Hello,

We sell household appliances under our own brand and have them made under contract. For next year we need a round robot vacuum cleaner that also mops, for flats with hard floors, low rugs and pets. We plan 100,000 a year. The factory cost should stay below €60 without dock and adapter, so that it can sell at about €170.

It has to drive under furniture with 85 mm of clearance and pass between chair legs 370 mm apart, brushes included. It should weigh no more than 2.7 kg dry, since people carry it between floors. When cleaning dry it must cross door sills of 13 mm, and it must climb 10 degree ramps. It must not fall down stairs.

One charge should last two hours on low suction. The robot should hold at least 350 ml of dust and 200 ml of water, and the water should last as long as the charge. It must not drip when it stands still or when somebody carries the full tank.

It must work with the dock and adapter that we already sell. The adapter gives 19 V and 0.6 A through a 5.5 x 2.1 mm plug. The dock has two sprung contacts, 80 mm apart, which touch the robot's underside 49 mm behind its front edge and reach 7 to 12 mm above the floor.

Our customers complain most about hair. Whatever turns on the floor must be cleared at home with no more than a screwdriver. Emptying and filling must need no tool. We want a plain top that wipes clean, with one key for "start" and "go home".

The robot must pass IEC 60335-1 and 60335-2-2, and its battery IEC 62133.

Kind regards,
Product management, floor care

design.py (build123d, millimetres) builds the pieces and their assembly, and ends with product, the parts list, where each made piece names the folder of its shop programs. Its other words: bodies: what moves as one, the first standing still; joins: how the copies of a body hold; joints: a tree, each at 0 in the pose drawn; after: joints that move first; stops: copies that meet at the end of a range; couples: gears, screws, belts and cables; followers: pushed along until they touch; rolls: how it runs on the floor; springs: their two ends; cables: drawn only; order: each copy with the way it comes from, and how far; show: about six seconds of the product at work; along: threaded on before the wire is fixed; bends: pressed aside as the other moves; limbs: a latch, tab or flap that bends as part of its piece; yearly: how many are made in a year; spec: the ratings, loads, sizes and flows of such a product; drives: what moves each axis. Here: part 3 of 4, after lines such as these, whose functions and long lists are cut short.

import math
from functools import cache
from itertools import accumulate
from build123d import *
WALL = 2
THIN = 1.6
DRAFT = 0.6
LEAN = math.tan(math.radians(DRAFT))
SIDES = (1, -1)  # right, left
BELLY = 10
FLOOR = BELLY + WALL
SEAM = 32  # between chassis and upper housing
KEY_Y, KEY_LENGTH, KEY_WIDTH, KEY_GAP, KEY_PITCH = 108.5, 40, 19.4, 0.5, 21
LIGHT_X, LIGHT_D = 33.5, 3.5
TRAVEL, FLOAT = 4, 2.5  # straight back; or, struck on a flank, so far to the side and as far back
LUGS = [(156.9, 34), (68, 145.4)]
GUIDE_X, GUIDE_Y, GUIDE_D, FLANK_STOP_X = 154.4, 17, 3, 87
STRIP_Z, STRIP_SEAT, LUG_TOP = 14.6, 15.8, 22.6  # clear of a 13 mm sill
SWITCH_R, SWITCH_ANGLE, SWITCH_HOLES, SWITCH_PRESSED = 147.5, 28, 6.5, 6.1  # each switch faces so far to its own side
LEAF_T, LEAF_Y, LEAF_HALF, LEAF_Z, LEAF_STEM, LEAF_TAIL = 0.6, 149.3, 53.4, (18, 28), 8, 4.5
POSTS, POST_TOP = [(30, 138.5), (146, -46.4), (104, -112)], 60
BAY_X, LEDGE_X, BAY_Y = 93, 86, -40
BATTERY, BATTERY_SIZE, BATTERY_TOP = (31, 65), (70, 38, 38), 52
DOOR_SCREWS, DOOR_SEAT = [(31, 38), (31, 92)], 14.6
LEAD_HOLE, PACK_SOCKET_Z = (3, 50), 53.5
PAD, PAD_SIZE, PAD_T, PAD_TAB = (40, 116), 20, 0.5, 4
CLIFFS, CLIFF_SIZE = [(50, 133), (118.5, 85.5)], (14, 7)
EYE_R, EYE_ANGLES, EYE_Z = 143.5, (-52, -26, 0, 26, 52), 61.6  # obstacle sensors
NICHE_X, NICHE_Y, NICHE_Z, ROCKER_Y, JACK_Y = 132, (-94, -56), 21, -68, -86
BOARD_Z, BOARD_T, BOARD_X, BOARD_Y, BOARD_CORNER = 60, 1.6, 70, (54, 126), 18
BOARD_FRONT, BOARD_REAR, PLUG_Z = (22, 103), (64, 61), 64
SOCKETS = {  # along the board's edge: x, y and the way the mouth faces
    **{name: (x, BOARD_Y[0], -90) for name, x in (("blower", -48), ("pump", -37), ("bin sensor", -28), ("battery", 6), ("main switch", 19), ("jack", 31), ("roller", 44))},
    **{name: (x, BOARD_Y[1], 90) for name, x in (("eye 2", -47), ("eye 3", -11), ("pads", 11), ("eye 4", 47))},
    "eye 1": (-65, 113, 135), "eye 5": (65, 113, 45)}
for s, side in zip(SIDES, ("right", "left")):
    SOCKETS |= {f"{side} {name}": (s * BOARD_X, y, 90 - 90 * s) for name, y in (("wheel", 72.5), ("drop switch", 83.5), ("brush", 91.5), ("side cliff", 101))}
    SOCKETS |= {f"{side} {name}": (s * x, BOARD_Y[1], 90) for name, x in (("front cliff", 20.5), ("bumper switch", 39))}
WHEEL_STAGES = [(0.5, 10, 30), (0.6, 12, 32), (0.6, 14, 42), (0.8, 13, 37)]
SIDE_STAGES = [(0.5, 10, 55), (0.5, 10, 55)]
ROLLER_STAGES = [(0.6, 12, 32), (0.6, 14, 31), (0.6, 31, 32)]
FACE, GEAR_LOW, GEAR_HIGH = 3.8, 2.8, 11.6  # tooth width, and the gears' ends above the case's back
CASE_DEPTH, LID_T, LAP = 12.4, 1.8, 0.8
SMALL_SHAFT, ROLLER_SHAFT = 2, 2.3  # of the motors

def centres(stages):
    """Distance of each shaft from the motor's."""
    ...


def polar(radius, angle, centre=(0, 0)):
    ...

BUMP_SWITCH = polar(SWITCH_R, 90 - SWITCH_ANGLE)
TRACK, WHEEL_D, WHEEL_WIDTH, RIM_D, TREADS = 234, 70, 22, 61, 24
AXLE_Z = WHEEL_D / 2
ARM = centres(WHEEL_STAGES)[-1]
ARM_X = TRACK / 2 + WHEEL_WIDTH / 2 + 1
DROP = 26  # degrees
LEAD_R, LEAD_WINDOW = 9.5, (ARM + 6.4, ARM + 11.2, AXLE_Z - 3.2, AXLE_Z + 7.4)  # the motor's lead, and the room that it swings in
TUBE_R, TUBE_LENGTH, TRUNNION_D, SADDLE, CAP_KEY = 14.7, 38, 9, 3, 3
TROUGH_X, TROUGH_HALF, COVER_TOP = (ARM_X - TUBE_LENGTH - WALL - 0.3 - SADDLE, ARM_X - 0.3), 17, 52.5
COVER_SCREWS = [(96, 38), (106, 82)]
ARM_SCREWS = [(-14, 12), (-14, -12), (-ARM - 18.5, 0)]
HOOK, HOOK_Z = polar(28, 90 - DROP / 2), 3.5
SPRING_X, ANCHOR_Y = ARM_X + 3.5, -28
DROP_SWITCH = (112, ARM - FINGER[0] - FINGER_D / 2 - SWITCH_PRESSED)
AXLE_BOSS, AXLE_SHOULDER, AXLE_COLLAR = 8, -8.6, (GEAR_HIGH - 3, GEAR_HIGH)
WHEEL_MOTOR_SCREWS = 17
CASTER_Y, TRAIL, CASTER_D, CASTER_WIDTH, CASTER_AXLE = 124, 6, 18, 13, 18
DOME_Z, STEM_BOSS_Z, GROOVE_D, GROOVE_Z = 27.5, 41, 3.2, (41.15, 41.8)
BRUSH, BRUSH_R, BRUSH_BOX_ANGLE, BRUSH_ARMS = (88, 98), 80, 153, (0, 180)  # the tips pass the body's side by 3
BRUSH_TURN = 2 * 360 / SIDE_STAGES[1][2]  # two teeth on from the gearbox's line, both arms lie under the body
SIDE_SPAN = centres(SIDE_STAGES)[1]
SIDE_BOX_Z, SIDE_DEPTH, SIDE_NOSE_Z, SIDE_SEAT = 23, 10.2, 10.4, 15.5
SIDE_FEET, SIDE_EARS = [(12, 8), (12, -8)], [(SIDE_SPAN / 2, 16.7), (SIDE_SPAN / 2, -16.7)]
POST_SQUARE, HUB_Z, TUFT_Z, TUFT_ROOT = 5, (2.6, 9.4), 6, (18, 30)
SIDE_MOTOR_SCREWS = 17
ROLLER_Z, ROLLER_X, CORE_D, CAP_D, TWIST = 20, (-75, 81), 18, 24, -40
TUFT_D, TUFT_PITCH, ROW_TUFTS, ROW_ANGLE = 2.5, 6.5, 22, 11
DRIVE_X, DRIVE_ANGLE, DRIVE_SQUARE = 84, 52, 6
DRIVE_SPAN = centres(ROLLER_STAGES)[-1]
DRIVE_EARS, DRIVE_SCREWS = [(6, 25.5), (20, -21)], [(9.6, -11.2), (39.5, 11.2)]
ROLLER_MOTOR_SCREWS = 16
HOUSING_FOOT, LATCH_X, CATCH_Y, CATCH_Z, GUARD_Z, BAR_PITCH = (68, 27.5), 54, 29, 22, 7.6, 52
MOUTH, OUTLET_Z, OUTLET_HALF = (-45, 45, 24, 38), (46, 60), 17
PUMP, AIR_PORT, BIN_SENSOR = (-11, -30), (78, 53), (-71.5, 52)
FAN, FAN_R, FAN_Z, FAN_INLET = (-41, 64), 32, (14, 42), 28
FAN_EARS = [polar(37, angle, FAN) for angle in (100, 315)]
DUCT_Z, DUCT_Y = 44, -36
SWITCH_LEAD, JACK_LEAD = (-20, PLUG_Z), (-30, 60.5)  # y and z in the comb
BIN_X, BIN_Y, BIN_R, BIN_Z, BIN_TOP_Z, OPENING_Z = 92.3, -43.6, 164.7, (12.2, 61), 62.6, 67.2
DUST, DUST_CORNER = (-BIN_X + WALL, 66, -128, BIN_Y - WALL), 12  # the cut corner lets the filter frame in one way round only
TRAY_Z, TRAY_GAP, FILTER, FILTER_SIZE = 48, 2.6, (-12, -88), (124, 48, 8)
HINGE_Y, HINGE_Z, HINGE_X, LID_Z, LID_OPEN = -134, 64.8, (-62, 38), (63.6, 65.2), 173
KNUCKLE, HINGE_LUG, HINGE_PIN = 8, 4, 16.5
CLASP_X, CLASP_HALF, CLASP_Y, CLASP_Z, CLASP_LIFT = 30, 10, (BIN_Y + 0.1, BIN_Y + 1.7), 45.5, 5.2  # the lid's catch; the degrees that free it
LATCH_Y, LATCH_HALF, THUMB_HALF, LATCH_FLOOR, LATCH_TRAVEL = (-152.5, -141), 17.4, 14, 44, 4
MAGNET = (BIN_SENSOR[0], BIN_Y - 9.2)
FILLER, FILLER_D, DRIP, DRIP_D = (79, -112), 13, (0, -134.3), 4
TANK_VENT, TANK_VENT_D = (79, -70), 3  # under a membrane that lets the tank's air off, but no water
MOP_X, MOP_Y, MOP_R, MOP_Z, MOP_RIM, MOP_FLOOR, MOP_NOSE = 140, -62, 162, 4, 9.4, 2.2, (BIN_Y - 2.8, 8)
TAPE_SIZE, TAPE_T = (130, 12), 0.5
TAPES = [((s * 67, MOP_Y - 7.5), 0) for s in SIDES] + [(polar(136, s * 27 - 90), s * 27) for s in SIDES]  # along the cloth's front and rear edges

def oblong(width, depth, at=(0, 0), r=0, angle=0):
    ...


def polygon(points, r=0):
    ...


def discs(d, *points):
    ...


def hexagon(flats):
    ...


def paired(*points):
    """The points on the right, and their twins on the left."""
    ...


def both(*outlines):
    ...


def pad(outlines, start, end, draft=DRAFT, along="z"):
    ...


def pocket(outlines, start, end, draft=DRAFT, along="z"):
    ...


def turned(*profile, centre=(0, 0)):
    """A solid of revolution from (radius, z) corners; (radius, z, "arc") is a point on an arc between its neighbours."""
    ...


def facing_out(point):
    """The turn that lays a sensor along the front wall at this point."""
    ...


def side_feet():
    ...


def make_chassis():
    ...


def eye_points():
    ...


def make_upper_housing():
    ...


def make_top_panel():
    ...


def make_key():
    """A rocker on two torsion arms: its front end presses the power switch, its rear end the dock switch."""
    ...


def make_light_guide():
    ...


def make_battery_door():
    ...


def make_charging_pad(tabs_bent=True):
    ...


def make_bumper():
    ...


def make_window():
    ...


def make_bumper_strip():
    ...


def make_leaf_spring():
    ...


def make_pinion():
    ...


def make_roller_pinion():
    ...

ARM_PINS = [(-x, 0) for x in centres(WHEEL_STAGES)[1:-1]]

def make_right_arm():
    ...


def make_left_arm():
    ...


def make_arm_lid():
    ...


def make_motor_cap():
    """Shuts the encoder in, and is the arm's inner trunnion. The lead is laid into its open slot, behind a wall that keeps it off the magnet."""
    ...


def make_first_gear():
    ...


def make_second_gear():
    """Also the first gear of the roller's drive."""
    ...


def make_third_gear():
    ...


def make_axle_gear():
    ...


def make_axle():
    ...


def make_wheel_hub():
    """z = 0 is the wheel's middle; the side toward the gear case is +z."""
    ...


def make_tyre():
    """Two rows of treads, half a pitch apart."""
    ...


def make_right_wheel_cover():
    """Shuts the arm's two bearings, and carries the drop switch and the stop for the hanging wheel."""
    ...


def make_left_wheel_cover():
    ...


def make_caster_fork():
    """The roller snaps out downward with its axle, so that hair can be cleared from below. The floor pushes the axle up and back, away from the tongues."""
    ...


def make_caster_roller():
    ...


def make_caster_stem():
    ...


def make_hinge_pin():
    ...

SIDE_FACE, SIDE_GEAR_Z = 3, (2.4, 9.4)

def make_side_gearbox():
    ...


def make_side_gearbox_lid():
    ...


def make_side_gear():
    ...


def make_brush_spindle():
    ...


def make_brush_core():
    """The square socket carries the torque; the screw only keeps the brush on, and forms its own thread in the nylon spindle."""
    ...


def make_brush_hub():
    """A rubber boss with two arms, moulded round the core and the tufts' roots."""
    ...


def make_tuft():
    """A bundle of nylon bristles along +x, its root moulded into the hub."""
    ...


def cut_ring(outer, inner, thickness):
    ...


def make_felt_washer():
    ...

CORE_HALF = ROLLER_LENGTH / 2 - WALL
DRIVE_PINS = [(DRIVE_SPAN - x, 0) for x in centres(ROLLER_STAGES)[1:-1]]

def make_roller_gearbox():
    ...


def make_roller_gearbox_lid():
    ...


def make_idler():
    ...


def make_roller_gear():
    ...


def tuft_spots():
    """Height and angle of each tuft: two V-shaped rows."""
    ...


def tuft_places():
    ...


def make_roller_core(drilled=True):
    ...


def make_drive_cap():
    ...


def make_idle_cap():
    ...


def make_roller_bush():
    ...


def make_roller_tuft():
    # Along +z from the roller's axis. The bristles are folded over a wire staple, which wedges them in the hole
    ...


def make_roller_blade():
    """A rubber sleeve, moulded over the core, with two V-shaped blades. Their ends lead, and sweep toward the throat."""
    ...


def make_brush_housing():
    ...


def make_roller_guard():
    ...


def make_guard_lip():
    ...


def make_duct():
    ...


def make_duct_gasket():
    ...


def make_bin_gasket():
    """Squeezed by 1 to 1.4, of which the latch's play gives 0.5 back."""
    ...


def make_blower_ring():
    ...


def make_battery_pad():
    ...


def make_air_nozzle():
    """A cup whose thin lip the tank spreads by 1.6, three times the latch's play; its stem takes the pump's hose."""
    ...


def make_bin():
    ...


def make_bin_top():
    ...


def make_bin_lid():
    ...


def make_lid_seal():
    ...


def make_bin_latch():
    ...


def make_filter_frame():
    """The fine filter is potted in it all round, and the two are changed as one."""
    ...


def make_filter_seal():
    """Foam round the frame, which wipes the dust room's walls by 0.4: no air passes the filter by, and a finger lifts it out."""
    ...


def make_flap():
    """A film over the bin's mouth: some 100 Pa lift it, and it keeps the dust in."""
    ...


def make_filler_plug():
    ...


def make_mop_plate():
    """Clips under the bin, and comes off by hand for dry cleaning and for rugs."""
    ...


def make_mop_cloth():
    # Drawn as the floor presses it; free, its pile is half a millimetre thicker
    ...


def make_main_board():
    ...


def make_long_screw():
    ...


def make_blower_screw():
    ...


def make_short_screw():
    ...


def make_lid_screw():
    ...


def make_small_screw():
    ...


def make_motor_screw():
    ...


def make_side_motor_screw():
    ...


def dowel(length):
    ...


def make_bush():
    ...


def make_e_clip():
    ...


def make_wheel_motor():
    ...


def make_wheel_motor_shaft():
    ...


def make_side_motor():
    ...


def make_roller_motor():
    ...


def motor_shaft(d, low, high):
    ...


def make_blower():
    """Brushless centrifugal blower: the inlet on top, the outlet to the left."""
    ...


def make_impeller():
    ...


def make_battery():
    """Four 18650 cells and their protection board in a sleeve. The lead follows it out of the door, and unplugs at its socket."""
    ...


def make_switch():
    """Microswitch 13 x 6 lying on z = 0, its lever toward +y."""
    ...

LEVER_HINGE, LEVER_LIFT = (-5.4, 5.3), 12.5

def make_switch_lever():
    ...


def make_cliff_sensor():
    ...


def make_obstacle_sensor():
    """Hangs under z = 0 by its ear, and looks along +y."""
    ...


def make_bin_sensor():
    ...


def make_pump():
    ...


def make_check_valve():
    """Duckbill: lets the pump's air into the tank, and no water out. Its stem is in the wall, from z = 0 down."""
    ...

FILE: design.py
def make_drip_valve():
    """Duckbill, the water's only way out: it opens to the pump's pressure, but not to the water's weight. Its flange lies on z = 0."""
    r = DRIP_D / 2
    with BuildPart() as valve:
        add(turned((1.2, 1), (3, 1), (3, 0), (r + 0.15, 0), (r + 0.15, -WALL), (r, -4.2), (0, -4.2), (0, -3.6), (1.2, -1.5)))
        pocket(both(polygon([(r + 0.3, -WALL), (r + 0.3, -4.3), (0.3, -4.3)])), -3, 3, 0, "y")
    return valve.part


def make_rocker_switch():
    with BuildPart() as switch:
        pad(oblong(19, 12.7), 0, -11, 0)
        pad(oblong(21, 15, r=1), 0, 2, 0)
        pad(polygon([(-8.3, 2), (8.3, 2), (8.3, 5), (0, 3.1), (-8.3, 2.6)]), -5, 5, 0, "y")
        pad([oblong(0.8, 4.8, (way * 3.5, 0)) for way in SIDES], -11, -17, 0)
        pad(both(polygon([(9.4, -2.3), (10, -2.3), (9.4, -7)])), -3, 3, 0, "y")  # barbs
    return switch.part


def make_jack():
    """Socket for a 5.5 x 2.1 barrel plug."""
    with BuildPart() as jack:
        add(turned((0, -13), (3.25, -13), (3.25, -8), (4, -8), (4, 0), (5, 0), (5, 2), (2.85, 2), (2.85, -7), (1, -7), (1, 0.5), (0, 0.5)))
    return jack.part


def make_jack_nut():
    with BuildPart() as nut:
        pad(hexagon(10) - discs(8)[0], 0, 2, 0)
    return nut.part


def make_fine_filter():
    width, depth, high = FILTER_SIZE
    with BuildPart() as cartridge:
        pad(oblong(width, depth) - oblong(width - 5, depth - 5), 0, high, 0)
        folds = [(-60 + 2 * k, 0.5 + (high - 1.6) * (k % 2)) for k in range(61)]
        pad(polygon(folds + [(x, z + 0.9) for x, z in folds[::-1]]), 2 - depth / 2, depth / 2 - 2, 0, "y")
    return cartridge.part


def flat_sheet(width, depth, thickness):
    with BuildPart() as sheet:
        pad(oblong(width, depth, r=1), 0, thickness, 0)
    return sheet.part


def rod(d, length):
    with BuildPart() as piece:
        pad(discs(d), 0, length, 0)
    return piece.part


# Coil springs: wire, outside diameter, fitted length, free length
SUSPENSION_SPRING = (0.8, 6, ARM + HOOK[0] - ANCHOR_Y - 6, 58)  # 13 N, which press each wheel down with 6 N
LATCH_SPRING = (0.5, 6, BIN_Z[1] - WALL - LATCH_FLOOR, 20)


def coil(wire, outer, fitted, free):
    return cut_ring(outer, outer - 2 * wire, fitted)


def make_suspension_spring():
    return coil(*SUSPENSION_SPRING)


def make_latch_spring():
    return coil(*LATCH_SPRING)


# ---- Places ----
OVER = Rot(180, 0, 0)
ALONG_X = Plane.YZ.location
ALONG_Y = Rot(-90, 0, 0)
BACKWARD = Plane.XZ.location
DRIVE = Pos(DRIVE_X, 0, ROLLER_Z) * ALONG_X * Rot(0, 0, DRIVE_ANGLE)
FLAP_PLACE = Pos(0, DUST[3] - BIN_Z[1] * LEAN, 0) * Rot(-DRAFT, 0, 0) * BACKWARD
ROLLER = DRIVE * Pos(0, 0, sum(ROLLER_X) / 2 - DRIVE_X)


def arm_place(s):
    return Plane((s * ARM_X, ARM, AXLE_Z), x_dir=(0, 1, 0), z_dir=(s, 0, 0)).location


def arm_shaft(s, k, z=0):
    return arm_place(s) * Pos(-centres(WHEEL_STAGES)[k], 0, z) * Rot(0, 0, 180)


def drive_shaft(k, z=0):
    return DRIVE * Pos(DRIVE_SPAN - centres(ROLLER_STAGES)[k], 0, z) * Rot(0, 0, 180)


def side_place(s):
    return Pos(s * BRUSH[0], BRUSH[1], SIDE_BOX_Z) * Rot(0, 0, 90 + s * (BRUSH_BOX_ANGLE - 90))


def brush_place(s):
    return Pos(s * BRUSH[0], BRUSH[1]) * Rot(0, 0, 90 + s * (BRUSH_BOX_ANGLE - BRUSH_TURN - 90))


def switch_place(s, point, z, angle=0):
    return Pos(s * point[0], point[1], z + 2.9) * Rot(0, 0, -s * angle) * Rot(0, 90 - 90 * s, 0) * Pos(0, 0, -2.9)


def down(points, z, place=Pos()):
    return [place * Pos(*p, z) for p in points]


def up(points, z, place=Pos()):
    return [place * Pos(*p, z) * OVER for p in points]


def across(pitch, x=0):
    return [(x, way * pitch / 2) for way in SIDES]


SWITCHES = [switch_place(s, BUMP_SWITCH, SEAM, SWITCH_ANGLE) for s in SIDES] + [switch_place(s, DROP_SWITCH, COVER_TOP + 1) for s in SIDES]
SIDE_MOTOR_Z = SIDE_DEPTH + LID_T
SPRING_Z = AXLE_Z + HOOK[1]
FASTENERS = {  # each kind's copies, by what they hold
    "Long screw": {
        "upper housing": up(paired(*POSTS), POST_TOP - WALL),
        "wheel covers": down(paired(*COVER_SCREWS), AXLE_Z + WALL),
        "springs": down(paired((SPRING_X, ANCHOR_Y)), SPRING_Z + 0.5),
        "side gearboxes": up(paired(*side_feet()), SIDE_SEAT - WALL),
        "brush housing": up(paired(HOUSING_FOOT, (HOUSING_FOOT[0], -HOUSING_FOOT[1])), BELLY),
        "leaf": down([(0, LEAF_Y)], SEAM + LEAF_T),
        "door": up(DOOR_SCREWS, DOOR_SEAT - WALL),
        "sensors": up(eye_points(), EYE_Z - THIN)},
    "Blower screw": {"blower": down(FAN_EARS, DUCT_Z + WALL)},
    "Short screw": {"board": down(paired(BOARD_FRONT, BOARD_REAR), BOARD_Z + BOARD_T), "pump": down([PUMP], MOUTH[3] + WALL + 7 + THIN)},
    "Lid screw": {
        **{f"arm lid {s}": down(ARM_SCREWS, CASE_DEPTH + LID_T, arm_place(s)) for s in SIDES},
        **{f"side lid {s}": down(SIDE_EARS, SIDE_MOTOR_Z, side_place(s)) for s in SIDES},
        "drive lid": down(DRIVE_SCREWS, CASE_DEPTH + LID_T, DRIVE)},
    "Small screw": {
        "drive": down(DRIVE_EARS, WALL, DRIVE),
        "strip": up(paired(*LUGS), STRIP_SEAT),
        "brushes": up(paired(BRUSH), HUB_Z[1] - 4.6)},
    "Motor screw": {
        **{f"wheel motor {s}": down(across(WHEEL_MOTOR_SCREWS), WALL, arm_place(s)) for s in SIDES},
        "roller motor": down(across(ROLLER_MOTOR_SCREWS, DRIVE_SPAN), WALL, DRIVE)},
    "Side motor screw": {f"side motor {s}": up(across(SIDE_MOTOR_SCREWS), SIDE_DEPTH, side_place(s)) for s in SIDES},
    "Gear pin": {**{f"arm pins {s}": down(ARM_PINS, WALL - 1, arm_place(s)) for s in SIDES}, "drive pins": down(DRIVE_PINS, WALL - 1, DRIVE)},
    "Short pin": {f"side pin {s}": down([(SIDE_SPAN, 0)], THIN - 1, side_place(s)) for s in SIDES},
}


def every(kind, piece):
    return [place * piece for places in FASTENERS[kind].values() for place in places]


def fasteners(*uses):
    """Names of the copies that serve these uses."""
    return [f"{kind}-{k + 1}" for kind, groups in FASTENERS.items() for k, use in enumerate(u for u, places in groups.items() for _ in places) if use in uses]


if __name__ == "__main__":
    second_gear, small_pinion, bush, felt = make_second_gear(), make_pinion(), make_bush(), make_felt_washer()
    copies = lambda piece, places: [place * piece for place in places]
    filter_z = TRAY_Z + THIN
    assembly = Compound(children=[
        make_chassis(),  # Chassis-1
        make_upper_housing(),  # Upper housing-1
        make_top_panel(),  # Top panel-1
        make_key(),  # Key-1
        Pos(LIGHT_X, KEY_Y) * make_light_guide(),  # Light guide-1
        make_bumper(),  # Bumper-1
        make_window(),  # Infrared window-1
        make_bumper_strip(),  # Bumper strip-1
        make_leaf_spring(),  # Bumper leaf spring-1
        *copies(make_switch(), SWITCHES),  # Microswitch
        *copies(make_switch_lever(), SWITCHES),  # Switch lever
        *copies(make_charging_pad(), down(paired(PAD), BELLY)),  # Charging pad
        *copies(make_cliff_sensor(), [Pos(*p, FLOOR) * Rot(0, 0, facing_out(p)) for p in paired(*CLIFFS)]),  # Cliff sensor
        *copies(make_obstacle_sensor(), [Pos(*p, EYE_Z) * Rot(0, 0, facing_out(p)) for p in eye_points()]),  # Obstacle sensor
        Pos(NICHE_X, ROCKER_Y, NICHE_Z) * ALONG_X * make_rocker_switch(),  # Main switch-1
        Pos(NICHE_X, JACK_Y, NICHE_Z) * ALONG_X * make_jack(),  # Charging jack-1
        Pos(NICHE_X - WALL - 2.25, JACK_Y, NICHE_Z) * ALONG_X * Rot(0, 0, 30) * make_jack_nut(),  # Jack nut-1
        Pos(0, 0, BOARD_Z) * make_main_board(),  # Main board-1
        Pos(*BATTERY, FLOOR + 1) * make_battery(),  # Battery-1
        Pos(BATTERY[0], BATTERY[1] + 3, BATTERY_TOP - 1.5) * make_battery_pad(),  # Battery pad-1
        make_battery_door(),  # Battery door-1
        arm_place(1) * make_right_arm(),  # Right arm-1
        arm_place(-1) * make_left_arm(),  # Left arm-1
        *copies(make_arm_lid(), [arm_place(s) for s in SIDES]),  # Arm lid

        *copies(make_motor_cap(), [arm_shaft(s, 0, -TUBE_LENGTH) for s in SIDES]),  # Motor cap
        *copies(make_wheel_motor(), [arm_shaft(s, 0) for s in SIDES]),  # Wheel motor
        *copies(make_wheel_motor_shaft(), [arm_shaft(s, 0) for s in SIDES]),  # Wheel motor shaft
        *copies(small_pinion, [arm_shaft(s, 0, GEAR_LOW) for s in SIDES] + [side_place(s) * Pos(0, 0, SIDE_GEAR_Z[0] + 3.5) for s in SIDES]),  # Pinion
        *copies(make_first_gear(), [arm_shaft(s, 1, GEAR_LOW) for s in SIDES]),  # First gear
        *copies(second_gear, [arm_shaft(s, 2, GEAR_HIGH) * OVER for s in SIDES] + [drive_shaft(1, GEAR_LOW)]),  # Second gear
        *copies(make_third_gear(), [arm_shaft(s, 3, GEAR_LOW) for s in SIDES]),  # Third gear
        *copies(make_axle_gear(), [arm_shaft(s, 4) for s in SIDES]),  # Axle gear
        *copies(make_axle(), [arm_shaft(s, 4) for s in SIDES]),  # Axle
        *copies(bush, [arm_shaft(s, 4, z) for z in (-AXLE_BOSS, CASE_DEPTH - 0.6) for s in SIDES]),  # Axle bush
        *copies(make_wheel_hub(), [arm_shaft(s, 4, TRACK / 2 - ARM_X) for s in SIDES]),  # Wheel hub
        *copies(make_tyre(), [arm_shaft(s, 4, TRACK / 2 - ARM_X) for s in SIDES]),  # Tyre
        make_right_wheel_cover(),  # Right wheel cover-1
        make_left_wheel_cover(),  # Left wheel cover-1
        *copies(make_suspension_spring(), [Pos(s * SPRING_X, ANCHOR_Y + 3, SPRING_Z) * ALONG_Y for s in SIDES]),  # Suspension spring
        Pos(0, CASTER_Y) * make_caster_fork(),  # Caster fork-1
        Pos(0, CASTER_Y) * make_caster_stem(),  # Caster stem-1
        Pos(0, CASTER_Y, GROOVE_Z[0] + 0.02) * make_e_clip(),  # Caster clip-1
        Pos(0, CASTER_Y - TRAIL, CASTER_D / 2) * ALONG_X * make_caster_roller(),  # Caster roller-1
        Pos(-CASTER_AXLE / 2, CASTER_Y - TRAIL, CASTER_D / 2) * ALONG_X * dowel(CASTER_AXLE),  # Caster axle-1
        *copies(make_side_gearbox(), [side_place(s) for s in SIDES]),  # Side gearbox
        *copies(make_side_gearbox_lid(), [side_place(s) for s in SIDES]),  # Side gearbox lid
        *copies(make_side_motor(), [side_place(s) * Pos(0, 0, SIDE_MOTOR_Z) * OVER for s in SIDES]),  # Side motor
        *copies(motor_shaft(SMALL_SHAFT, -19, 6), [side_place(s) * Pos(0, 0, SIDE_MOTOR_Z) * OVER for s in SIDES]),  # Side motor shaft
        *copies(make_side_gear(), [side_place(s) * Pos(SIDE_SPAN, 0, SIDE_GEAR_Z[1]) * OVER for s in SIDES]),  # Side gear
        *copies(make_brush_spindle(), [side_place(s) * Rot(0, 0, 180 - s * BRUSH_TURN) for s in SIDES]),  # Brush spindle
        *copies(felt, down(paired(BRUSH), HUB_Z[1])),  # Felt washer
        *copies(make_brush_core(), [brush_place(s) for s in SIDES]),  # Brush core
        *copies(make_brush_hub(), [brush_place(s) for s in SIDES]),  # Brush hub
        *copies(make_tuft(), [brush_place(s) * Rot(0, 0, a) for s in SIDES for a in BRUSH_ARMS]),  # Bristle tuft
        make_brush_housing(),  # Brush housing-1
        DRIVE * make_roller_gearbox(),  # Roller gearbox-1
        DRIVE * make_roller_gearbox_lid(),  # Roller gearbox lid-1
        drive_shaft(0) * make_roller_motor(),  # Roller motor-1
        drive_shaft(0) * motor_shaft(ROLLER_SHAFT, -39, 8),  # Roller motor shaft-1
        drive_shaft(0, GEAR_LOW) * make_roller_pinion(),  # Roller pinion-1
        drive_shaft(2) * make_idler(),  # Idler gear-1
        drive_shaft(3) * make_roller_gear(),  # Roller gear-1
        ROLLER * make_roller_core(),  # Roller core-1
        ROLLER * Pos(0, 0, CORE_HALF) * make_drive_cap(),  # Roller drive cap-1
        ROLLER * Pos(0, 0, -CORE_HALF) * make_idle_cap(),  # Roller end cap-1
        Pos(ROLLER_X[0] - 0.5, 0, ROLLER_Z) * ALONG_X * make_roller_bush(),  # Roller bush-1
        ROLLER * Rot(0, 0, ROW_ANGLE + 90 + TWIST / 2) * make_roller_blade(),  # Roller blade-1
        *copies(make_roller_tuft(), [ROLLER * place for place in tuft_places()]),  # Roller tuft
        make_roller_guard(),  # Roller guard-1
        Pos(sum(ROLLER_X) / 2, -19, GUARD_Z / 2 + 0.2) * BACKWARD * make_guard_lip(),  # Guard lip-1
        Pos(*FAN) * make_blower(),  # Blower-1
        Pos(*FAN) * make_impeller(),  # Blower impeller-1
        *copies(make_blower_ring(), [Pos(*FAN, z) for z in (FLOOR, FAN_Z[1])]),  # Blower ring
        make_duct(),  # Duct-1
        Pos(0, DUCT_Y) * BACKWARD * make_duct_gasket(),  # Duct gasket-1
        Pos(0, BAY_Y) * BACKWARD * make_bin_gasket(),  # Bin gasket-1
        Pos(*PUMP, MOUTH[3] + WALL + 7) * make_pump(),  # Air pump-1
        Pos(AIR_PORT[0], BAY_Y, AIR_PORT[1]) * BACKWARD * make_air_nozzle(),  # Air nozzle-1
        Pos(BIN_SENSOR[0], BAY_Y + 2.3 - (BIN_SENSOR[1] - FLOOR) * LEAN, BIN_SENSOR[1]) * Rot(DRAFT - 90, 0, 0) * make_bin_sensor(),  # Bin sensor-1
        make_bin(),  # Bin-1
        make_bin_top(),  # Bin top-1
        make_bin_lid(),  # Bin lid-1
        *copies(make_hinge_pin(), [Pos(x + way * (KNUCKLE / 2 + 0.3 + HINGE_LUG), HINGE_Y, HINGE_Z) * Rot(0, 90 * way, 0) for x, way in zip(HINGE_X, (-1, 1))]),  # Hinge pin
        Pos(0, 0, LID_Z[0] - 1.5) * make_lid_seal(),  # Lid seal-1
        make_bin_latch(),  # Bin latch-1
        Pos(0, sum(LATCH_Y) / 2, LATCH_FLOOR) * make_latch_spring(),  # Latch spring-1
        make_filter_frame(),  # Filter frame-1
        Pos(0, 0, TRAY_Z) * make_filter_seal(),  # Filter seal-1
        Pos(*FILTER, filter_z) * flat_sheet(*FILTER_SIZE[:2], 0.3),  # Filter mesh-1
        Pos(*FILTER, filter_z + 0.3) * make_fine_filter(),  # Fine filter-1
        Pos(*MAGNET, filter_z) * rod(6, 3),  # Bin magnet-1
        FLAP_PLACE * make_flap(),  # Bin flap-1
        Pos(*FILLER, BIN_TOP_Z) * make_filler_plug(),  # Filler plug-1
        Pos(*TANK_VENT, BIN_TOP_Z) * rod(10, 0.3),  # Tank vent-1
        Pos(AIR_PORT[0], DUST[3] - (BIN_Z[1] - AIR_PORT[1]) * LEAN, AIR_PORT[1]) * BACKWARD * make_check_valve(),  # Tank valve-1
        Pos(*DRIP, BIN_Z[0] + WALL) * make_drip_valve(),  # Drip valve-1
        make_mop_plate(),  # Mop plate-1
        *copies(flat_sheet(*TAPE_SIZE, TAPE_T), [Pos(*at, MOP_Z + TAPE_T) * Rot(0, 0, angle) for at, angle in TAPES]),  # Hook tape
        *copies(flat_sheet(*TAPE_SIZE, TAPE_T), [Pos(*at, MOP_Z) * Rot(0, 0, angle) for at, angle in TAPES]),  # Loop tape
        make_mop_cloth(),  # Mop cloth-1
        *every("Long screw", make_long_screw()),  # Long screw
        *every("Blower screw", make_blower_screw()),  # Blower screw
        *every("Short screw", make_short_screw()),  # Short screw
        *every("Lid screw", make_lid_screw()),  # Lid screw
        *every("Small screw", make_small_screw()),  # Small screw
        *every("Motor screw", make_motor_screw()),  # Motor screw
        *every("Side motor screw", make_side_motor_screw()),  # Side motor screw
        *every("Gear pin", dowel(12)),  # Gear pin
        *every("Short pin", dowel(10)),  # Short pin
    ])


def made(name, material, finish, **more):
    return name, {"folder": name.lower().replace(" ", "_"), "material": material, "finish": finish, **more}


def bought(name, what, material=None, finish=None, grams=None, **more):
    return name, {"bought": what, **({"material": material, "finish": finish, "grams": grams} if material else {}), **more}


def face_threads(d, pitch, apart):
    return [{"male": False, "d": d, "pitch": pitch, "from": [0, way * apart / 2, 0], "to": [0, way * apart / 2, -3.5]} for way in SIDES]


def numbered(name, *numbers):
    return [f"{name}-{n}" for n in numbers]


def one(*names):
    return [f"{name}-1" for name in names]


def spot(place, point=(0, 0, 0)):
    return [round(v, 3) for v in (place * Pos(*point)).position]


def put(copies, way, travel=60, **more):
    return {"put": copies, "from": list(way), "travel": travel, **more}


def group(name, first, *steps):
    return {"group": name, "steps": [{"put": [first]}, *steps]}


def hinge(name, on, at, axis, **more):
    return {"name": name, "type": "hinge", "on": on, "moves": name, "at": list(at), "axis": list(axis), **more}


def train(joints, meshes, stages):
    """Couples of a gear train whose joints and meshing pairs are listed from the motor on."""
    return [{"follows": joints[k], "drive": joints[k + 1], "ratio": -wheel / small, "between": list(meshes[k])} for k, (_, small, wheel) in reversed(list(enumerate(stages)))]


UP, DOWN, RIGHT, LEFT, FRONT, REAR = (0, 0, 1), (0, 0, -1), (1, 0, 0), (-1, 0, 0), (0, 1, 0), (0, -1, 0)
BLACK, GLOSS, SMOKE, WHITE, GREY = "#1a1a1c plastic", "#141416 plastic", "#3a3d44 plastic", "white plastic", "grey plastic"
POM = "acetal (POM)"
WHEEL_MOTOR = "brushed DC motor 370, 12 V 6000 rpm 3 W, with Hall encoder and plugged lead"
SIDE_MOTOR = "brushed DC motor 500, 12 V 5600 rpm 1 W"
ROLLER_MOTOR = "brushed DC motor RS-385, 14.4 V 9500 rpm 8 W"
BLOWER = "brushless blower motor with impeller and driver, 14.4 V 18 W, 15000 rpm"
MICROSWITCH = "lever microswitch 12.8 x 6.5 x 5.8, 1 A"
TAPE_UNIT = "hook-and-loop tape 130 x 12"

pieces = dict([
    *(made(n, "ABS", BLACK) for n in ("Chassis", "Top panel", "Bumper strip", "Battery door", "Right arm", "Left arm", "Arm lid", "Motor cap", "Right wheel cover", "Left wheel cover",
                                      "Wheel hub", "Brush housing", "Roller guard", "Duct", "Filter frame", "Mop plate")),
    *(made(n, "ABS", GLOSS) for n in ("Upper housing", "Bumper")),
    *(made(n, "ABS", SMOKE) for n in ("Bin", "Bin top", "Bin lid")),
    *(made(n, "ABS", GREY) for n in ("Side gearbox lid", "Roller core")),
    *(made(n, "PA6", GREY) for n in ("Roller drive cap", "Roller end cap")),
    *(made(n, POM, WHITE) for n in ("First gear", "Third gear", "Side gear", "Idler gear", "Roller bush")),
    *(made(n, "PA6", WHITE) for n in ("Second gear", "Axle gear", "Brush spindle", "Roller gear", "Caster roller")),
    *(made(n, POM, BLACK) for n in ("Caster fork", "Side gearbox", "Roller gearbox", "Roller gearbox lid")),
    made("Bin latch", POM, GREY),
    made("Key", "PC", "#202024 plastic"),
    made("Light guide", "PC", "#dfeeff plastic"),
    made("Infrared window", "PC", "#0c080a plastic"),
    made("Tyre", "TPE", "dark grey rubber"),
    made("Brush core", "PP", BLACK),
    made("Brush hub", "TPE", "black rubber"),
    made("Roller blade", "TPE", "light grey rubber"),
    *(made(n, "silicone", "blue rubber") for n in ("Filler plug", "Air nozzle")),
    *(made(n, "foam", "dark grey foam") for n in ("Battery pad", "Blower ring", "Duct gasket", "Bin gasket", "Lid seal", "Filter seal")),
    made("Guard lip", "rubber EPDM", "black rubber"),
    made("Felt washer", "felt", "grey felt"),
    made("Mop cloth", "fabric", "#a9c4e0 fabric"),
    made("Bin flap", "PET", "clear", flexible=True),
    made("Bumper leaf spring", "phosphor bronze", "bronze", flexible=True),
    made("Charging pad", "brass C260", "nickel", set=True),
    *(made(n, "brass C360", "brass") for n in ("Pinion", "Roller pinion")),
    *(made(n, "cold-heading steel C10C", "nickel") for n in ("Axle", "Caster stem", "Hinge pin")),
    *(made(n, "stainless steel 304", "stainless steel") for n in ("Suspension spring", "Latch spring")),
    made("Main board", "FR4", "green plastic"),
    bought("Wheel motor", WHEEL_MOTOR, "steel", "zinc steel", 52, threads=face_threads(2.5, 0.45, WHEEL_MOTOR_SCREWS)),
    bought("Wheel motor shaft", WHEEL_MOTOR, "steel", "steel", 2),
    bought("Side motor", SIDE_MOTOR, "steel", "zinc steel", 44, threads=face_threads(2, 0.4, SIDE_MOTOR_SCREWS)),
    bought("Side motor shaft", SIDE_MOTOR, "steel", "steel", 0.6),
    bought("Roller motor", ROLLER_MOTOR, "steel", "zinc steel", 75, threads=face_threads(2.5, 0.45, ROLLER_MOTOR_SCREWS)),
    bought("Roller motor shaft", ROLLER_MOTOR, "steel", "steel", 1.5),
    bought("Blower", BLOWER, "PBT", "black plastic", 95),
    bought("Blower impeller", BLOWER, "PBT", "grey plastic", 9),
    bought("Air pump", "micro diaphragm air pump 3.3 V 0.3 W, 200 ml/min", "steel", "zinc steel", 14),
    bought("Tank valve", "duckbill check valve for a 3 mm hole, opens at 1.5 kPa", "silicone", "red rubber", 0.1),
    bought("Drip valve", "duckbill check valve for a 4 mm hole, opens at 2 kPa", "silicone", "blue rubber", 0.1),
    bought("Tank vent", "self-adhesive vent 10 mm, oleophobic ePTFE membrane, 30 ml/min at 2 kPa", "plastic", WHITE, 0.1),
    bought("Battery", "lithium-ion battery pack 4S1P 18650, 14.4 V 3500 mAh, 8 A, with protection and thermistor", "plastic", "blue plastic", 205),
    bought("Microswitch", MICROSWITCH, "PBT", "black plastic", 0.5),
    bought("Switch lever", MICROSWITCH, "stainless steel 301", "stainless steel", 0.1),
    bought("Cliff sensor", "infrared reflective cliff sensor module 3.3 V", "ABS", "black plastic", 2),
    bought("Obstacle sensor", "infrared proximity sensor and beacon receiver module 3.3 V", "ABS", "black plastic", 2),
    bought("Bin sensor", "magnetic sensor module, TMR, 1.5 mT, 3.3 V", "FR4", "green plastic", 0.5),
    bought("Main switch", "snap-in rocker switch 21 x 15, 1-pole, 10 A", "PA6", "black plastic", 4),
    bought("Charging jack", "JACK 5.5x2.1"),
    bought("Jack nut", "panel nut M8x1", "brass", "nickel", 0.6, threads=[{"male": False, "d": 8, "pitch": 1, "from": [0, 0, 0], "to": [0, 0, 2]}]),
    bought("Bristle tuft", "tuft of nylon bristles 0.2 mm", "nylon bristles", "black plastic", 0.3),
    bought("Roller tuft", "tuft of nylon bristles 0.15 mm, stapled", "nylon bristles", "black plastic", 0.1, flexible=True),
    bought("Fine filter", "pleated HEPA filter 124 x 48 x 8", "paper", WHITE, 8),
    bought("Filter mesh", "nylon filter mesh 124 x 48", "nylon", "light grey plastic", 0.6),
    bought("Hook tape", TAPE_UNIT, "fabric", "black fabric", 0.5),
    bought("Loop tape", TAPE_UNIT, "fabric", "white fabric", 0.5),
    bought("Axle bush", "sintered bronze bush 4 x 8 x 4", "bronze", "bronze", 1),
    bought("Bin magnet", "MAGNET 6x3"),
    bought("Caster clip", "DIN6799 3.2"),
    bought("Caster axle", "ISO2338 2x18"),
    bought("Gear pin", "ISO2338 2x12"),
    bought("Short pin", "ISO2338 2x10"),
    bought("Long screw", "TAPPING 2.9x9.5"),
    bought("Blower screw", "TAPPING 2.9x13"),
    bought("Short screw", "TAPPING 2.9x8"),
    bought("Lid screw", "TAPPING 2.2x8"),
    bought("Small screw", "TAPPING 2.2x6.5"),
    bought("Motor screw", "ISO7045 M2.5x5"),  # the motors' screws go in with thread-locking compound
    bought("Side motor screw", "ISO7045 M2x4"),
])

bin_pins, drive_pins = numbered("Hinge pin", 1, 2), fasteners("drive pins")
hook_tapes, loop_tapes = numbered("Hook tape", 1, 2, 3, 4), numbered("Loop tape", 1, 2, 3, 4)
roller_tufts = numbered("Roller tuft", *range(1, 2 * ROW_TUFTS + 1))
bodies = {
    "frame": one("Chassis"),
    "bumper": one("Bumper", "Infrared window", "Bumper strip") + fasteners("strip"),
    "caster": one("Caster fork", "Caster stem", "Caster clip", "Caster axle"),
    "caster roller": one("Caster roller"),
    "roller": one("Roller gear", "Roller core", "Roller drive cap", "Roller end cap", "Roller blade") + roller_tufts,
    "roller idler": one("Idler gear"),
    "roller first gear": ["Second gear-3"],
    "roller rotor": one("Roller motor shaft", "Roller pinion"),
    "fan": one("Blower impeller"),
    "bin": one("Bin", "Bin top", "Latch spring", "Filter frame", "Filter seal", "Filter mesh", "Fine filter", "Bin magnet", "Bin flap", "Filler plug", "Tank vent", "Tank valve", "Drip valve", "Mop plate", "Mop cloth")
    + hook_tapes + loop_tapes + bin_pins,
    "bin latch": one("Bin latch"),
    "bin lid": one("Bin lid", "Lid seal"),
}
# "glue" is double-sided tape under panel, foams and film, hot melt round the small sensors and switches, retaining compound
# in the pinions, and adhesive elsewhere; "weld" is ultrasonic; "stake" is the pads' two folded tabs
joins = [
    ["Top panel-1", "Upper housing-1", "glue"], ["Infrared window-1", "Bumper-1", "glue"],
    ["Main switch-1", "Chassis-1", "snap"], ["Battery pad-1", "Chassis-1", "glue"], ["Roller guard-1", "Chassis-1", "snap"], ["Guard lip-1", "Roller guard-1", "glue"],
    ["Caster stem-1", "Caster fork-1", "press"], ["Caster axle-1", "Caster fork-1", "snap"],
    ["Roller pinion-1", "Roller motor shaft-1", "glue"], ["Roller drive cap-1", "Roller core-1", "glue"], ["Roller end cap-1", "Roller core-1", "glue"],
    ["Blower ring-1", "Chassis-1", "glue"], ["Blower ring-2", "Blower-1", "glue"], ["Duct gasket-1", "Duct-1", "glue"], ["Bin gasket-1", "Brush housing-1", "glue"],
    ["Air nozzle-1", "Brush housing-1", "press"], ["Bin sensor-1", "Brush housing-1", "glue"],
    ["Bin top-1", "Bin-1", "weld"], ["Lid seal-1", "Bin lid-1", "glue"], ["Bin flap-1", "Bin-1", "glue"], ["Filler plug-1", "Bin top-1", "press"], ["Tank vent-1", "Bin top-1", "glue"], ["Tank valve-1", "Bin-1", "press"],
    ["Filter seal-1", "Filter frame-1", "glue"], ["Filter mesh-1", "Filter frame-1", "glue"], ["Fine filter-1", "Filter frame-1", "glue"], ["Bin magnet-1", "Filter frame-1", "glue"],
    ["Drip valve-1", "Bin-1", "press"], ["Mop plate-1", "Bin-1", "snap"],
    *([c, "Mop plate-1", "glue"] for c in hook_tapes), *([c, "Mop cloth-1", "sew"] for c in loop_tapes),
    ["Roller blade-1", "Roller core-1", "overmould"], *([c, "Roller core-1", "press"] for c in roller_tufts),
    *([c, "Bin top-1", "press"] for c in bin_pins),
    *([c, "Chassis-1", "glue"] for c in numbered("Cliff sensor", 1, 2, 3, 4) + numbered("Microswitch", 1, 2)),
]
bin_out = {"bin latch": LATCH_TRAVEL, "bin": 135}
joints = [
    {"name": "bumper", "type": "slide", "on": "frame", "moves": "bumper", "at": [0, GUIDE_Y, SEAM], "axis": REAR, "range": [0, TRAVEL]},  # it also slides 2.5 to either side along the ears' V, and then presses only the struck side's switch
    hinge("caster", "frame", (0, CASTER_Y, DOME_Z), UP),
    hinge("caster roller", "caster", (0, CASTER_Y - TRAIL, CASTER_D / 2), LEFT),
    *(hinge(name, "frame", spot(drive_shaft(k, GEAR_LOW)), LEFT) for k, name in enumerate(("roller rotor", "roller first gear", "roller idler", "roller"))),  # it sweeps backward, up the lip
    hinge("fan", "frame", (*FAN, FAN_Z[0] + 8), DOWN),
    {"name": "bin", "type": "slide", "on": "frame", "moves": "bin", "at": [0, -100, BIN_Z[0]], "axis": REAR, "range": [0, 135], "comes_out": True, "after": {"bin latch": LATCH_TRAVEL}},
    {"name": "bin latch", "type": "slide", "on": "bin", "moves": "bin latch", "at": [0, sum(LATCH_Y) / 2, 55], "axis": DOWN, "range": [0, LATCH_TRAVEL]},
    hinge("bin lid", "bin", (FILTER[0], HINGE_Y, HINGE_Z), RIGHT, range=[0, LID_OPEN], holds_by=["Bin lid-1", "Bin-1"], after={**bin_out, "lid catch": CLASP_LIFT}),
]
stops = [
    {"joint": "bumper", "at": 0, "between": ["Bumper strip-1", "Chassis-1"]},
    {"joint": "bumper", "at": TRAVEL, "between": ["Bumper-1", "Chassis-1"]},
    {"joint": "bin", "at": 0, "between": ["Bin-1", "Bin gasket-1"]},
    {"joint": "bin latch", "at": 0, "between": ["Bin latch-1", "Bin top-1"]},
    {"joint": "bin latch", "at": LATCH_TRAVEL, "between": ["Bin latch-1", "Bin-1"]},
    {"joint": "bin lid", "at": 0, "between": ["Lid seal-1", "Bin top-1"]},
    {"joint": "bin lid", "at": LID_OPEN, "between": ["Bin lid-1", "Bin top-1"]},
]
couples = train(("roller rotor", "roller first gear", "roller idler", "roller"), (("Roller pinion-1", "Second gear-3"), ("Second gear-3", "Idler gear-1"), ("Idler gear-1", "Roller gear-1")), ROLLER_STAGES)
springs = [{"copy": "Latch spring-1", "from": ["bin", [0, sum(LATCH_Y) / 2, LATCH_FLOOR]], "to": ["bin latch", [0, sum(LATCH_Y) / 2, BIN_Z[1] - WALL]]}]
drives = [
    {"joint": "roller", "by": one("Roller motor", "Roller motor shaft"), "rated": 0.04, "peak": 0.14, "speed": 7800},  # the peak at the board's limit of 2 A
    {"joint": "fan", "by": one("Blower", "Blower impeller"), "rated": 0.008, "peak": 0.012, "speed": 90000},
]
followers, modules = [], []

for s, n, side in ((1, 1, "right"), (-1, 2, "left")):
    c = lambda name, later=0: f"{name}-{n + later}"
    arm, cover, out, inward = f"{side.title()} arm-1", f"{side.title()} wheel cover-1", (s, 0, 0), (-s, 0, 0)
    shafts = [f"{side} {name}" for name in ("wheel rotor", "first gear", "second gear", "third gear", "wheel")]
    gears = [c("Pinion"), c("First gear"), c("Second gear"), c("Third gear"), c("Axle gear")]
    brush = [f"{side} {name}" for name in ("brush rotor", "brush gear", "brush")]
    tufts = numbered("Bristle tuft", 2 * n - 1, 2 * n)
    arm_pins, side_pin = fasteners(f"arm pins {s}"), fasteners(f"side pin {s}")
    bodies |= {
        f"{side} arm": [arm, c("Arm lid"), c("Motor cap"), c("Wheel motor"), c("Axle bush"), c("Axle bush", 2)] + arm_pins + fasteners(f"arm lid {s}", f"wheel motor {s}"),
        shafts[0]: [c("Wheel motor shaft"), gears[0]], shafts[1]: [gears[1]], shafts[2]: [gears[2]], shafts[3]: [gears[3]],
        shafts[4]: [c("Axle"), gears[4], c("Wheel hub"), c("Tyre")],
        brush[0]: [c("Side motor shaft"), c("Pinion", 2)], brush[1]: [c("Side gear")],
        brush[2]: [c("Brush spindle"), c("Brush core"), c("Brush hub"), c("Felt washer"), fasteners("brushes")[n - 1], *tufts],
        f"{side} bumper switch": [c("Switch lever")], f"{side} drop switch": [c("Switch lever", 2)],
    }
    joins += [
        [c("Motor cap"), arm, "press"], [c("Axle bush"), arm, "press"], [c("Axle bush", 2), c("Arm lid"), "press"],
        [gears[0], c("Wheel motor shaft"), "glue"], [c("Wheel hub"), c("Axle"), "press"], [c("Tyre"), c("Wheel hub"), "overmould"],
        [c("Microswitch", 2), cover, "glue"], [c("Pinion", 2), c("Side motor shaft"), "glue"],
        *([c("Brush hub"), insert, "overmould"] for insert in (c("Brush core"), *tufts)), [c("Charging pad"), "Chassis-1", "stake"],
    ]
    joints += [
        hinge(f"{side} arm", "frame", (s * TRACK / 2, ARM, AXLE_Z), RIGHT, range=[0, DROP], lifted=True),
        *(hinge(name, f"{side} arm", spot(arm_shaft(s, k, GEAR_LOW)), LEFT) for k, name in enumerate(shafts)),
        *(hinge(name, "frame", spot(side_place(s), (x, 0, 4)), (0, 0, s)) for name, x in zip(brush, (0, SIDE_SPAN, 0))),
        *(hinge(f"{side} {name} switch", "frame", spot(SWITCHES[n - 1 + k], (*LEVER_HINGE, 2.9)), (0, 0, -s), range=[0, 10.5]) for k, name in ((0, "bumper"), (2, "drop"))),
    ]
    stops += [{"joint": f"{side} arm", "at": 0, "between": [arm, "Upper housing-1"]}, {"joint": f"{side} arm", "at": DROP, "between": [arm, cover]}]
    couples += train(shafts, list(zip(gears, gears[1:])), WHEEL_STAGES) + train(brush, ((c("Pinion", 2), c("Side gear")), (c("Side gear"), c("Brush spindle"))), SIDE_STAGES)
    followers += [{"joint": f"{side} bumper switch", "between": [c("Switch lever"), "Bumper-1"], "toward": -1}, {"joint": f"{side} drop switch", "between": [c("Switch lever", 2), arm], "toward": -1}]
    springs += [{"copy": c("Suspension spring"), "from": ["frame", [s * SPRING_X, ANCHOR_Y + 3, SPRING_Z]], "to": [f"{side} arm", [s * SPRING_X, ARM + HOOK[0] - 3, SPRING_Z]]}]
    drives += [
        {"joint": shafts[4], "by": [c("Wheel motor"), c("Wheel motor shaft")], "rated": 0.12, "peak": 0.5, "speed": 450},
        {"joint": brush[2], "by": [c("Side motor"), c("Side motor shaft")], "rated": 0.03, "peak": 0.12, "speed": 900},
    ]
    modules += [
        group(f"{side} arm lid", c("Arm lid"), put([c("Axle bush", 2)], inward, 10)),
        group(f"{side} wheel", c("Wheel hub"), {"put": [c("Tyre")], "in_place": "poured"}),  # injection-moulded over the hub
        group(f"{side} arm", arm, put([c("Axle bush")], inward, 10), put([c("Wheel motor"), c("Wheel motor shaft")], inward), put(fasteners(f"wheel motor {s}"), out, 20),
              put([gears[0]], out, 20), put(arm_pins, out, 20), put([gears[1], gears[3]], out, 20), put([gears[2]], out, 20), put([gears[4]], out, 20), put([c("Axle")], out, 40),
              put([f"@{side} arm lid"], out, 20), put(fasteners(f"arm lid {s}"), out, 20), put([c("Motor cap")], inward, 20), put([f"@{side} wheel"], inward, 60)),
        group(f"{side} wheel cover", cover, put([c("Microswitch", 2), c("Switch lever", 2)], UP, 15)),
        group(f"{side} side motor", c("Side gearbox lid"), put([c("Side motor"), c("Side motor shaft")], UP, 20), put(fasteners(f"side motor {s}"), DOWN, 15), put([c("Pinion", 2)], DOWN, 15)),
        group(f"{side} side drive", c("Side gearbox"), put(side_pin, UP, 20), put([c("Brush spindle")], UP, 35), put([c("Side gear")], UP, 20), put([f"@{side} side motor"], UP, 20), put(fasteners(f"side lid {s}"), UP, 40)),
        # Core and tufts lie in the mould, and the hub is shot round them
        group(f"{side} brush", c("Brush core"), {"put": [c("Brush hub")], "in_place": "poured"}, {"put": tufts, "in_place": "poured"}),
    ]

pair = lambda name: [f"@right {name}", f"@left {name}"]
robot_steps = [
    put(numbered("Charging pad", 1, 2), DOWN, 15),
    put(numbered("Cliff sensor", 1, 2, 3, 4), UP),
    *(put([f"Microswitch-{n}", f"Switch lever-{n}"], UP, 40) for n in (1, 2)),
    put(one("Main switch", "Charging jack"), RIGHT, 50), {"put": one("Jack nut"), "path": [[-12, 0, 0], [0, 0, 60]]},
    put(["@caster"], DOWN, 45), put(one("Caster clip"), REAR, 12),
    put(pair("arm"), UP, 80), *({"put": [name], "path": [[0, 0, 0.9], [-14.5 * s, 0, 0], [0, 0, 50]]} for name, s in zip(pair("wheel cover"), SIDES)), put(fasteners("wheel covers"), UP, 50),
    put(numbered("Suspension spring", 1, 2), UP, 20), put(fasteners("springs"), UP, 20),
    put(pair("side drive"), UP, 70), put(fasteners("side gearboxes"), DOWN, 20),
    put(["@brush head"], UP, 80), put(fasteners("brush housing"), DOWN, 20),
    put(["Blower ring-1"], UP, 70), put(one("Blower", "Blower impeller"), UP, 70), put(["Blower ring-2"], UP, 40), put(["@duct"], UP, 40), put(fasteners("blower"), UP, 40),
    put(one("Bumper leaf spring"), UP, 50), put(fasteners("leaf"), UP, 40),
    put(one("Main board"), UP, 20), put(fasteners("board"), UP, 20),
    put(["@upper housing"], UP), put(fasteners("upper housing"), DOWN, 70), put(one("Top panel"), UP, 15),
    put(["@bumper"], FRONT, 170), put(one("Bumper strip"), DOWN, 25), put(fasteners("strip"), DOWN, 20),
    put(one("Battery pad"), DOWN), put(one("Battery"), DOWN), put(one("Battery door"), DOWN, 20), put(fasteners("door"), DOWN, 25),
    {"put": ["@roller"], "path": [[-5.4, 0, 0], [0, 0, -50]]}, put(["@guard"], DOWN, 35),
    put(numbered("Felt washer", 1, 2), DOWN, 15), put(pair("brush"), DOWN, 15), put(fasteners("brushes"), DOWN, 15),
]
order = [
    *modules,
    group("caster roller", "Caster roller-1", put(one("Caster axle"), RIGHT, 25)),
    group("caster", "Caster fork-1", put(one("Caster stem"), UP, 15), put(["@caster roller"], DOWN, 25)),
    group("roller drive", "Roller gearbox-1", put(one("Roller motor", "Roller motor shaft"), LEFT, 20), put(fasteners("roller motor"), RIGHT, 20), put(one("Roller pinion"), RIGHT, 20),
          put(drive_pins, RIGHT, 20), put(["Second gear-3", "Roller gear-1"], RIGHT, 30), put(one("Idler gear"), RIGHT, 20), put(one("Roller gearbox lid"), RIGHT, 20), put(fasteners("drive lid"), RIGHT, 20)),
    group("brush head", "Brush housing-1", put(["@roller drive"], RIGHT, 65), put(fasteners("drive"), RIGHT, 30), put(one("Air pump"), UP, 40), put(fasteners("pump"), UP, 40),
          put(one("Air nozzle"), REAR, 20), put(one("Bin gasket"), REAR, 10), put(one("Bin sensor"), FRONT, 20)),
    group("duct", "Duct-1", put(one("Duct gasket"), REAR, 10)),
    group("upper housing", "Upper housing-1", put(numbered("Obstacle sensor", 1, 2, 3, 4, 5), DOWN, 40), put(fasteners("sensors"), DOWN, 40), put(one("Key", "Light guide"), UP, 20)),
    group("bumper", "Bumper-1", put(one("Infrared window"), REAR, 170)),
    group("roller", "Roller core-1", {"put": one("Roller blade"), "in_place": "poured"},  # injection-moulded over the core
          *(put([tuft], [round(v, 3) for v in (0, *polar(1, DRIVE_ANGLE + angle))], 10) for tuft, (_, angle) in zip(roller_tufts, tuft_spots())),
          put(one("Roller drive cap"), RIGHT, 15), put(one("Roller end cap"), LEFT, 15), put(one("Roller bush"), LEFT, 15)),
    group("guard", "Roller guard-1", put(one("Guard lip"), DOWN, 15)),
    group("filter", "Filter frame-1", put(one("Filter seal"), DOWN, 10), put(one("Filter mesh", "Bin magnet"), UP, 15), put(one("Fine filter"), UP, 15)),
    group("lid", "Bin lid-1", put(one("Lid seal"), DOWN, 15)),
    group("cloth", "Mop cloth-1", put(loop_tapes, UP, 10)),
    group("mop", "Mop plate-1", put(hook_tapes, DOWN, 10), put(["@cloth"], DOWN, 10)),
    group("bin", "Bin-1", put(one("Tank valve"), REAR, 10), put(one("Drip valve"), UP, 60), put(one("Latch spring"), UP, 30), put(one("Bin latch"), UP, 30), put(one("Bin top"), UP, 20), put(one("Filler plug", "Tank vent"), UP, 15),
          {"put": one("Bin flap"), "path": [[0, -10, 0], [0, 0, 60]]}, put(["@filter"], UP, 30), {"put": ["@lid"], "path": [[0, 1.6, 0], [0, 0, 30]]}, put(bin_pins[:1], LEFT, 20), put(bin_pins[1:], RIGHT, 20),
          put(["@mop"], DOWN, 25)),
    group("robot", "Chassis-1", *robot_steps),
    {"put": ["@bin"]},
    put(["@robot"], FRONT, 135, aside={"Bin latch-1": [0, 0, -LATCH_TRAVEL]}),
]


def lead(d, finishes, *corners, socket=None, across=UP, apart=None, body="frame", deep=2, aside=0):
    """Wires side by side along these corners, bent to three diameters' radius and more. They start on body, spread along across
    to terminals so far apart, and end so deep in a socket of the main board, so far aside of its middle toward pin 1."""
    points, pitch, path = [Vector(c) for c in corners], 1.1 * d, []
    if socket:
        x, y, facing = SOCKETS[socket]
        points.append(Vector(*polar(aside, facing - 90, polar(-deep, facing, (x, y))), PLUG_Z))
    ways = [(b - a).normalized() for a, b in zip(points, points[1:])]
    side = (Vector(across) - ways[0] * ways[0].dot(Vector(across))).normalized()
    path.append((points[0], ways[0], side))
    for point, before, after in zip(points[1:], ways, ways[1:]):
        turn, normal = before.get_angle(after), before.cross(after).normalized()
        reach = (3.2 * d + pitch * (len(finishes) - 1) / 2 * side.cross(normal).length) * math.tan(math.radians(turn) / 2)
        path.append((point - before * reach, before, side))
        side = side.rotate(Axis((0, 0, 0), normal), turn)
        path.append((point + after * reach, after, side))
    path.append((points[-1], ways[-1], side))
    twist = (side.get_signed_angle(ways[-1].cross(Vector(UP)), ways[-1]) + 90) % 180 - 90  # so that they lie level in the socket
    runs = [0, *accumulate((b[0] - a[0]).length for a, b in zip(path, path[1:]))]
    wires = [{"d": d, "finish": finish, "through": []} for finish in finishes]
    for k, ((at, way, side), run) in enumerate(zip(path, runs)):
        step = side.rotate(Axis((0, 0, 0), way), twist * run / runs[-1]) * (apart if apart and not k else pitch)
        for n, wire in enumerate(wires):
            place = at + step * (n - (len(wires) - 1) / 2)
            wire["through"].append([body if k < 3 else "frame", [round(v, 2) for v in place], [round(v, 3) for v in way]])
    return wires


RED, DARK, YELLOW, LOOM = "red rubber", "black rubber", "yellow rubber", "grey rubber"
POWER, SIGNAL = (RED, DARK), (YELLOW, DARK)

# Rails
#   VM    14.4 V, 6.5 A with every motor at its limit: the battery, through 18 AWG leads, 8.5 A plugs, the 7 A fuse and the main switch,
#         which cuts all drives. The charger U1 fills it from DOCK with 0.6 A to 16.8 V, without the controller.
#   DOCK  19 V, 0.6 A: the two pads or the jack.
#   +3V3  3.3 V, 2 A: the step-down converter U2, fed by VM or by DOCK; feeds controller, gyroscope and radio, and through the sleep
#         switch Q3 and a 1 A fuse the sensors and the pump.
# Loads and inputs; each has its own cable to the socket of its name
#   wheel motors: bridges U6 and U7 on VM, limited to 1 A; their encoders share the ribbon and go to timer inputs
#   roller motor: bridge U5 on VM, limited to 2 A; its shunt goes to an analogue input
#   side motors: Q5 and Q6 on VM, each with a shunt to an analogue input and a 0.2 A resettable fuse; pump: Q4 on +3V3
#   blower: VM, 1.3 A, with its own driver, a speed command and a speed signal
#   cliff sensors and the battery's thermistor: analogue inputs; obstacle and bin sensors, bumper and drop switches: digital inputs
cables = [
    *lead(1.8, (RED, DARK, YELLOW), (*LEAD_HOLE, PACK_SOCKET_Z), (*LEAD_HOLE, 60.8), (-10, 34, 60.8), (-11, 12, 62), (6, 12, PLUG_Z), socket="battery", across=RIGHT),
    *lead(1.8, (RED, RED), (NICHE_X - 17, ROCKER_Y, NICHE_Z), (98.7, ROCKER_Y, NICHE_Z), (98.7, *SWITCH_LEAD), (19, *SWITCH_LEAD), socket="main switch", across=FRONT, apart=7),
    *lead(1.3, POWER, (NICHE_X - 13, JACK_Y, NICHE_Z), (98.7, JACK_Y, NICHE_Z), (98.7, *JACK_LEAD), (31, *JACK_LEAD), (31, -10, JACK_LEAD[1]), (31, 30, PLUG_Z), socket="jack", across=FRONT, apart=3),
    *lead(1.3, (RED,), (PAD[0], 124, FLOOR + PAD_T), (PAD[0], 124, 30), (15, 127, 41), (12, 137, PLUG_Z), (12, 124, PLUG_Z), across=RIGHT),
    *lead(1.3, (DARK,), (-PAD[0], 124, FLOOR + PAD_T), (-PAD[0], 124, 30), (-12, 130, 41), (7, 133, 48), (10, 137, PLUG_Z), (10, 124, PLUG_Z), across=RIGHT),
    *lead(1.5, (DARK,), (42, 34, 63), (45, 46, PLUG_Z), (45, 56, PLUG_Z)),
    *lead(1.5, (RED,), (42, 22.5, 49), (38.5, 27, 62), (38.5, 38, PLUG_Z), (43, 48, PLUG_Z), (43, 56, PLUG_Z)),
    *lead(1.3, (RED, DARK, YELLOW, LOOM), (*polar(25, 290, FAN), 19), (-28.4, 29.5, 19), (-18, 29.5, 19), (-18, 29.5, PLUG_Z), (-48, 29.5, PLUG_Z), socket="blower"),
    *lead(1.1, POWER, (-2, PUMP[1] + 6, 46), (-2, -12, 47), (-18, 4, 61), (-37, 18, 59.6), (-37, 36, 59.6), (-37, 46, PLUG_Z), socket="pump", across=RIGHT, apart=3, aside=1.25),
    *lead(4.5, ("white silicone",), (PUMP[0] + 43, PUMP[1], 46), (47, PUMP[1], 46), (53, -3, 52), (AIR_PORT[0], -12, AIR_PORT[1]), (AIR_PORT[0], BAY_Y + 8, AIR_PORT[1])),
    *lead(1.6, (LOOM,), (BIN_SENSOR[0], BAY_Y + 6.9, BIN_SENSOR[1]), (BIN_SENSOR[0], -16, BIN_SENSOR[1]), (-62, 10, 66), (-28, 20, 68.5), (-28, 36, 68.5), (-28, 46, PLUG_Z), socket="bin sensor"),
    # The obstacle sensors' leads lie in loops, so that the upper housing can be lifted to unplug them
    *lead(1.6, (LOOM,), (-8, 144.5, 56), (-16, 140, 55), (-16, 108, 55), (-5, 108, 55), (-7, 138, 54), (-11, 138, PLUG_Z), socket="eye 3"),
]
for s, side, inner, outer in ((1, "right", 4, 5), (-1, "left", 2, 1)):
    sided = lambda *corners: [(s * x, y, z) for x, y, z in corners]
    cables += [
        # Motor and encoder, beside the arm's trunnion
        *lead(0.9, (YELLOW, LOOM, LOOM, DARK, RED), *sided((ARM_X - 33.5, ARM + LEAD_R, AXLE_Z), (78, ARM + LEAD_R, AXLE_Z), (82, 72.5, PLUG_Z)), socket=f"{side} wheel", body=f"{side} arm"),
        *lead(0.9, SIGNAL, *sided((109.5, 41.2, 56.4), (109.5, 35, 56.4), (109.5, 35, 64), (109.5, 60, 64), (84, 83.5, PLUG_Z)), socket=f"{side} drop switch", across=RIGHT, apart=5),
        *lead(1.1, POWER, *sided((77.3, 103.5, 57.5), (78, 103.5, 62), (91, 97, 60), (85, 91.5, PLUG_Z)), socket=f"{side} brush", across=(s * 0.45, 0.9, 0), apart=8, deep=3.5, aside=1),
        *lead(0.9, SIGNAL, *sided((64.7, 127, 34.9), (63, 123.8, 38), (52, 122, 44), (40, 128.5, 52), (39, 135, PLUG_Z)), socket=f"{side} bumper switch", across=(s * 0.88, -0.47, 0), apart=5),
        *lead(1.6, (LOOM,), *sided((*CLIFFS[1], FLOOR + 16), (*CLIFFS[1], 34), (108, 92, 46), (104, 96, 67.5), (82, 101, 67.5), (75, 101, PLUG_Z)), socket=f"{side} side cliff", across=RIGHT),
        *lead(1.6, (LOOM,), *sided((*CLIFFS[0], FLOOR + 16), (*CLIFFS[0], 40), (20, 128, 48), (20.5, 139, PLUG_Z)), socket=f"{side} front cliff", across=RIGHT),
        *lead(1.6, (LOOM,), *sided((58.3, 133.9, 57), (51, 135, 54), (59, 108, 55), (46.5, 106, 55), (46, 136, 53), (47, 136, PLUG_Z)), socket=f"eye {inner}"),
        *lead(1.6, (LOOM,), *sided((112.5, 91.5, 56), (103, 84, 56.5), (101, 68, 57), (89, 70, 57), (97, 104, 57), (75, 123, PLUG_Z)), socket=f"eye {outer}"),
    ]
cleaning = lambda turns: {"roller": 720 * turns, "right brush": 360 * turns, "left brush": 360 * turns, "fan": 1080 * turns}
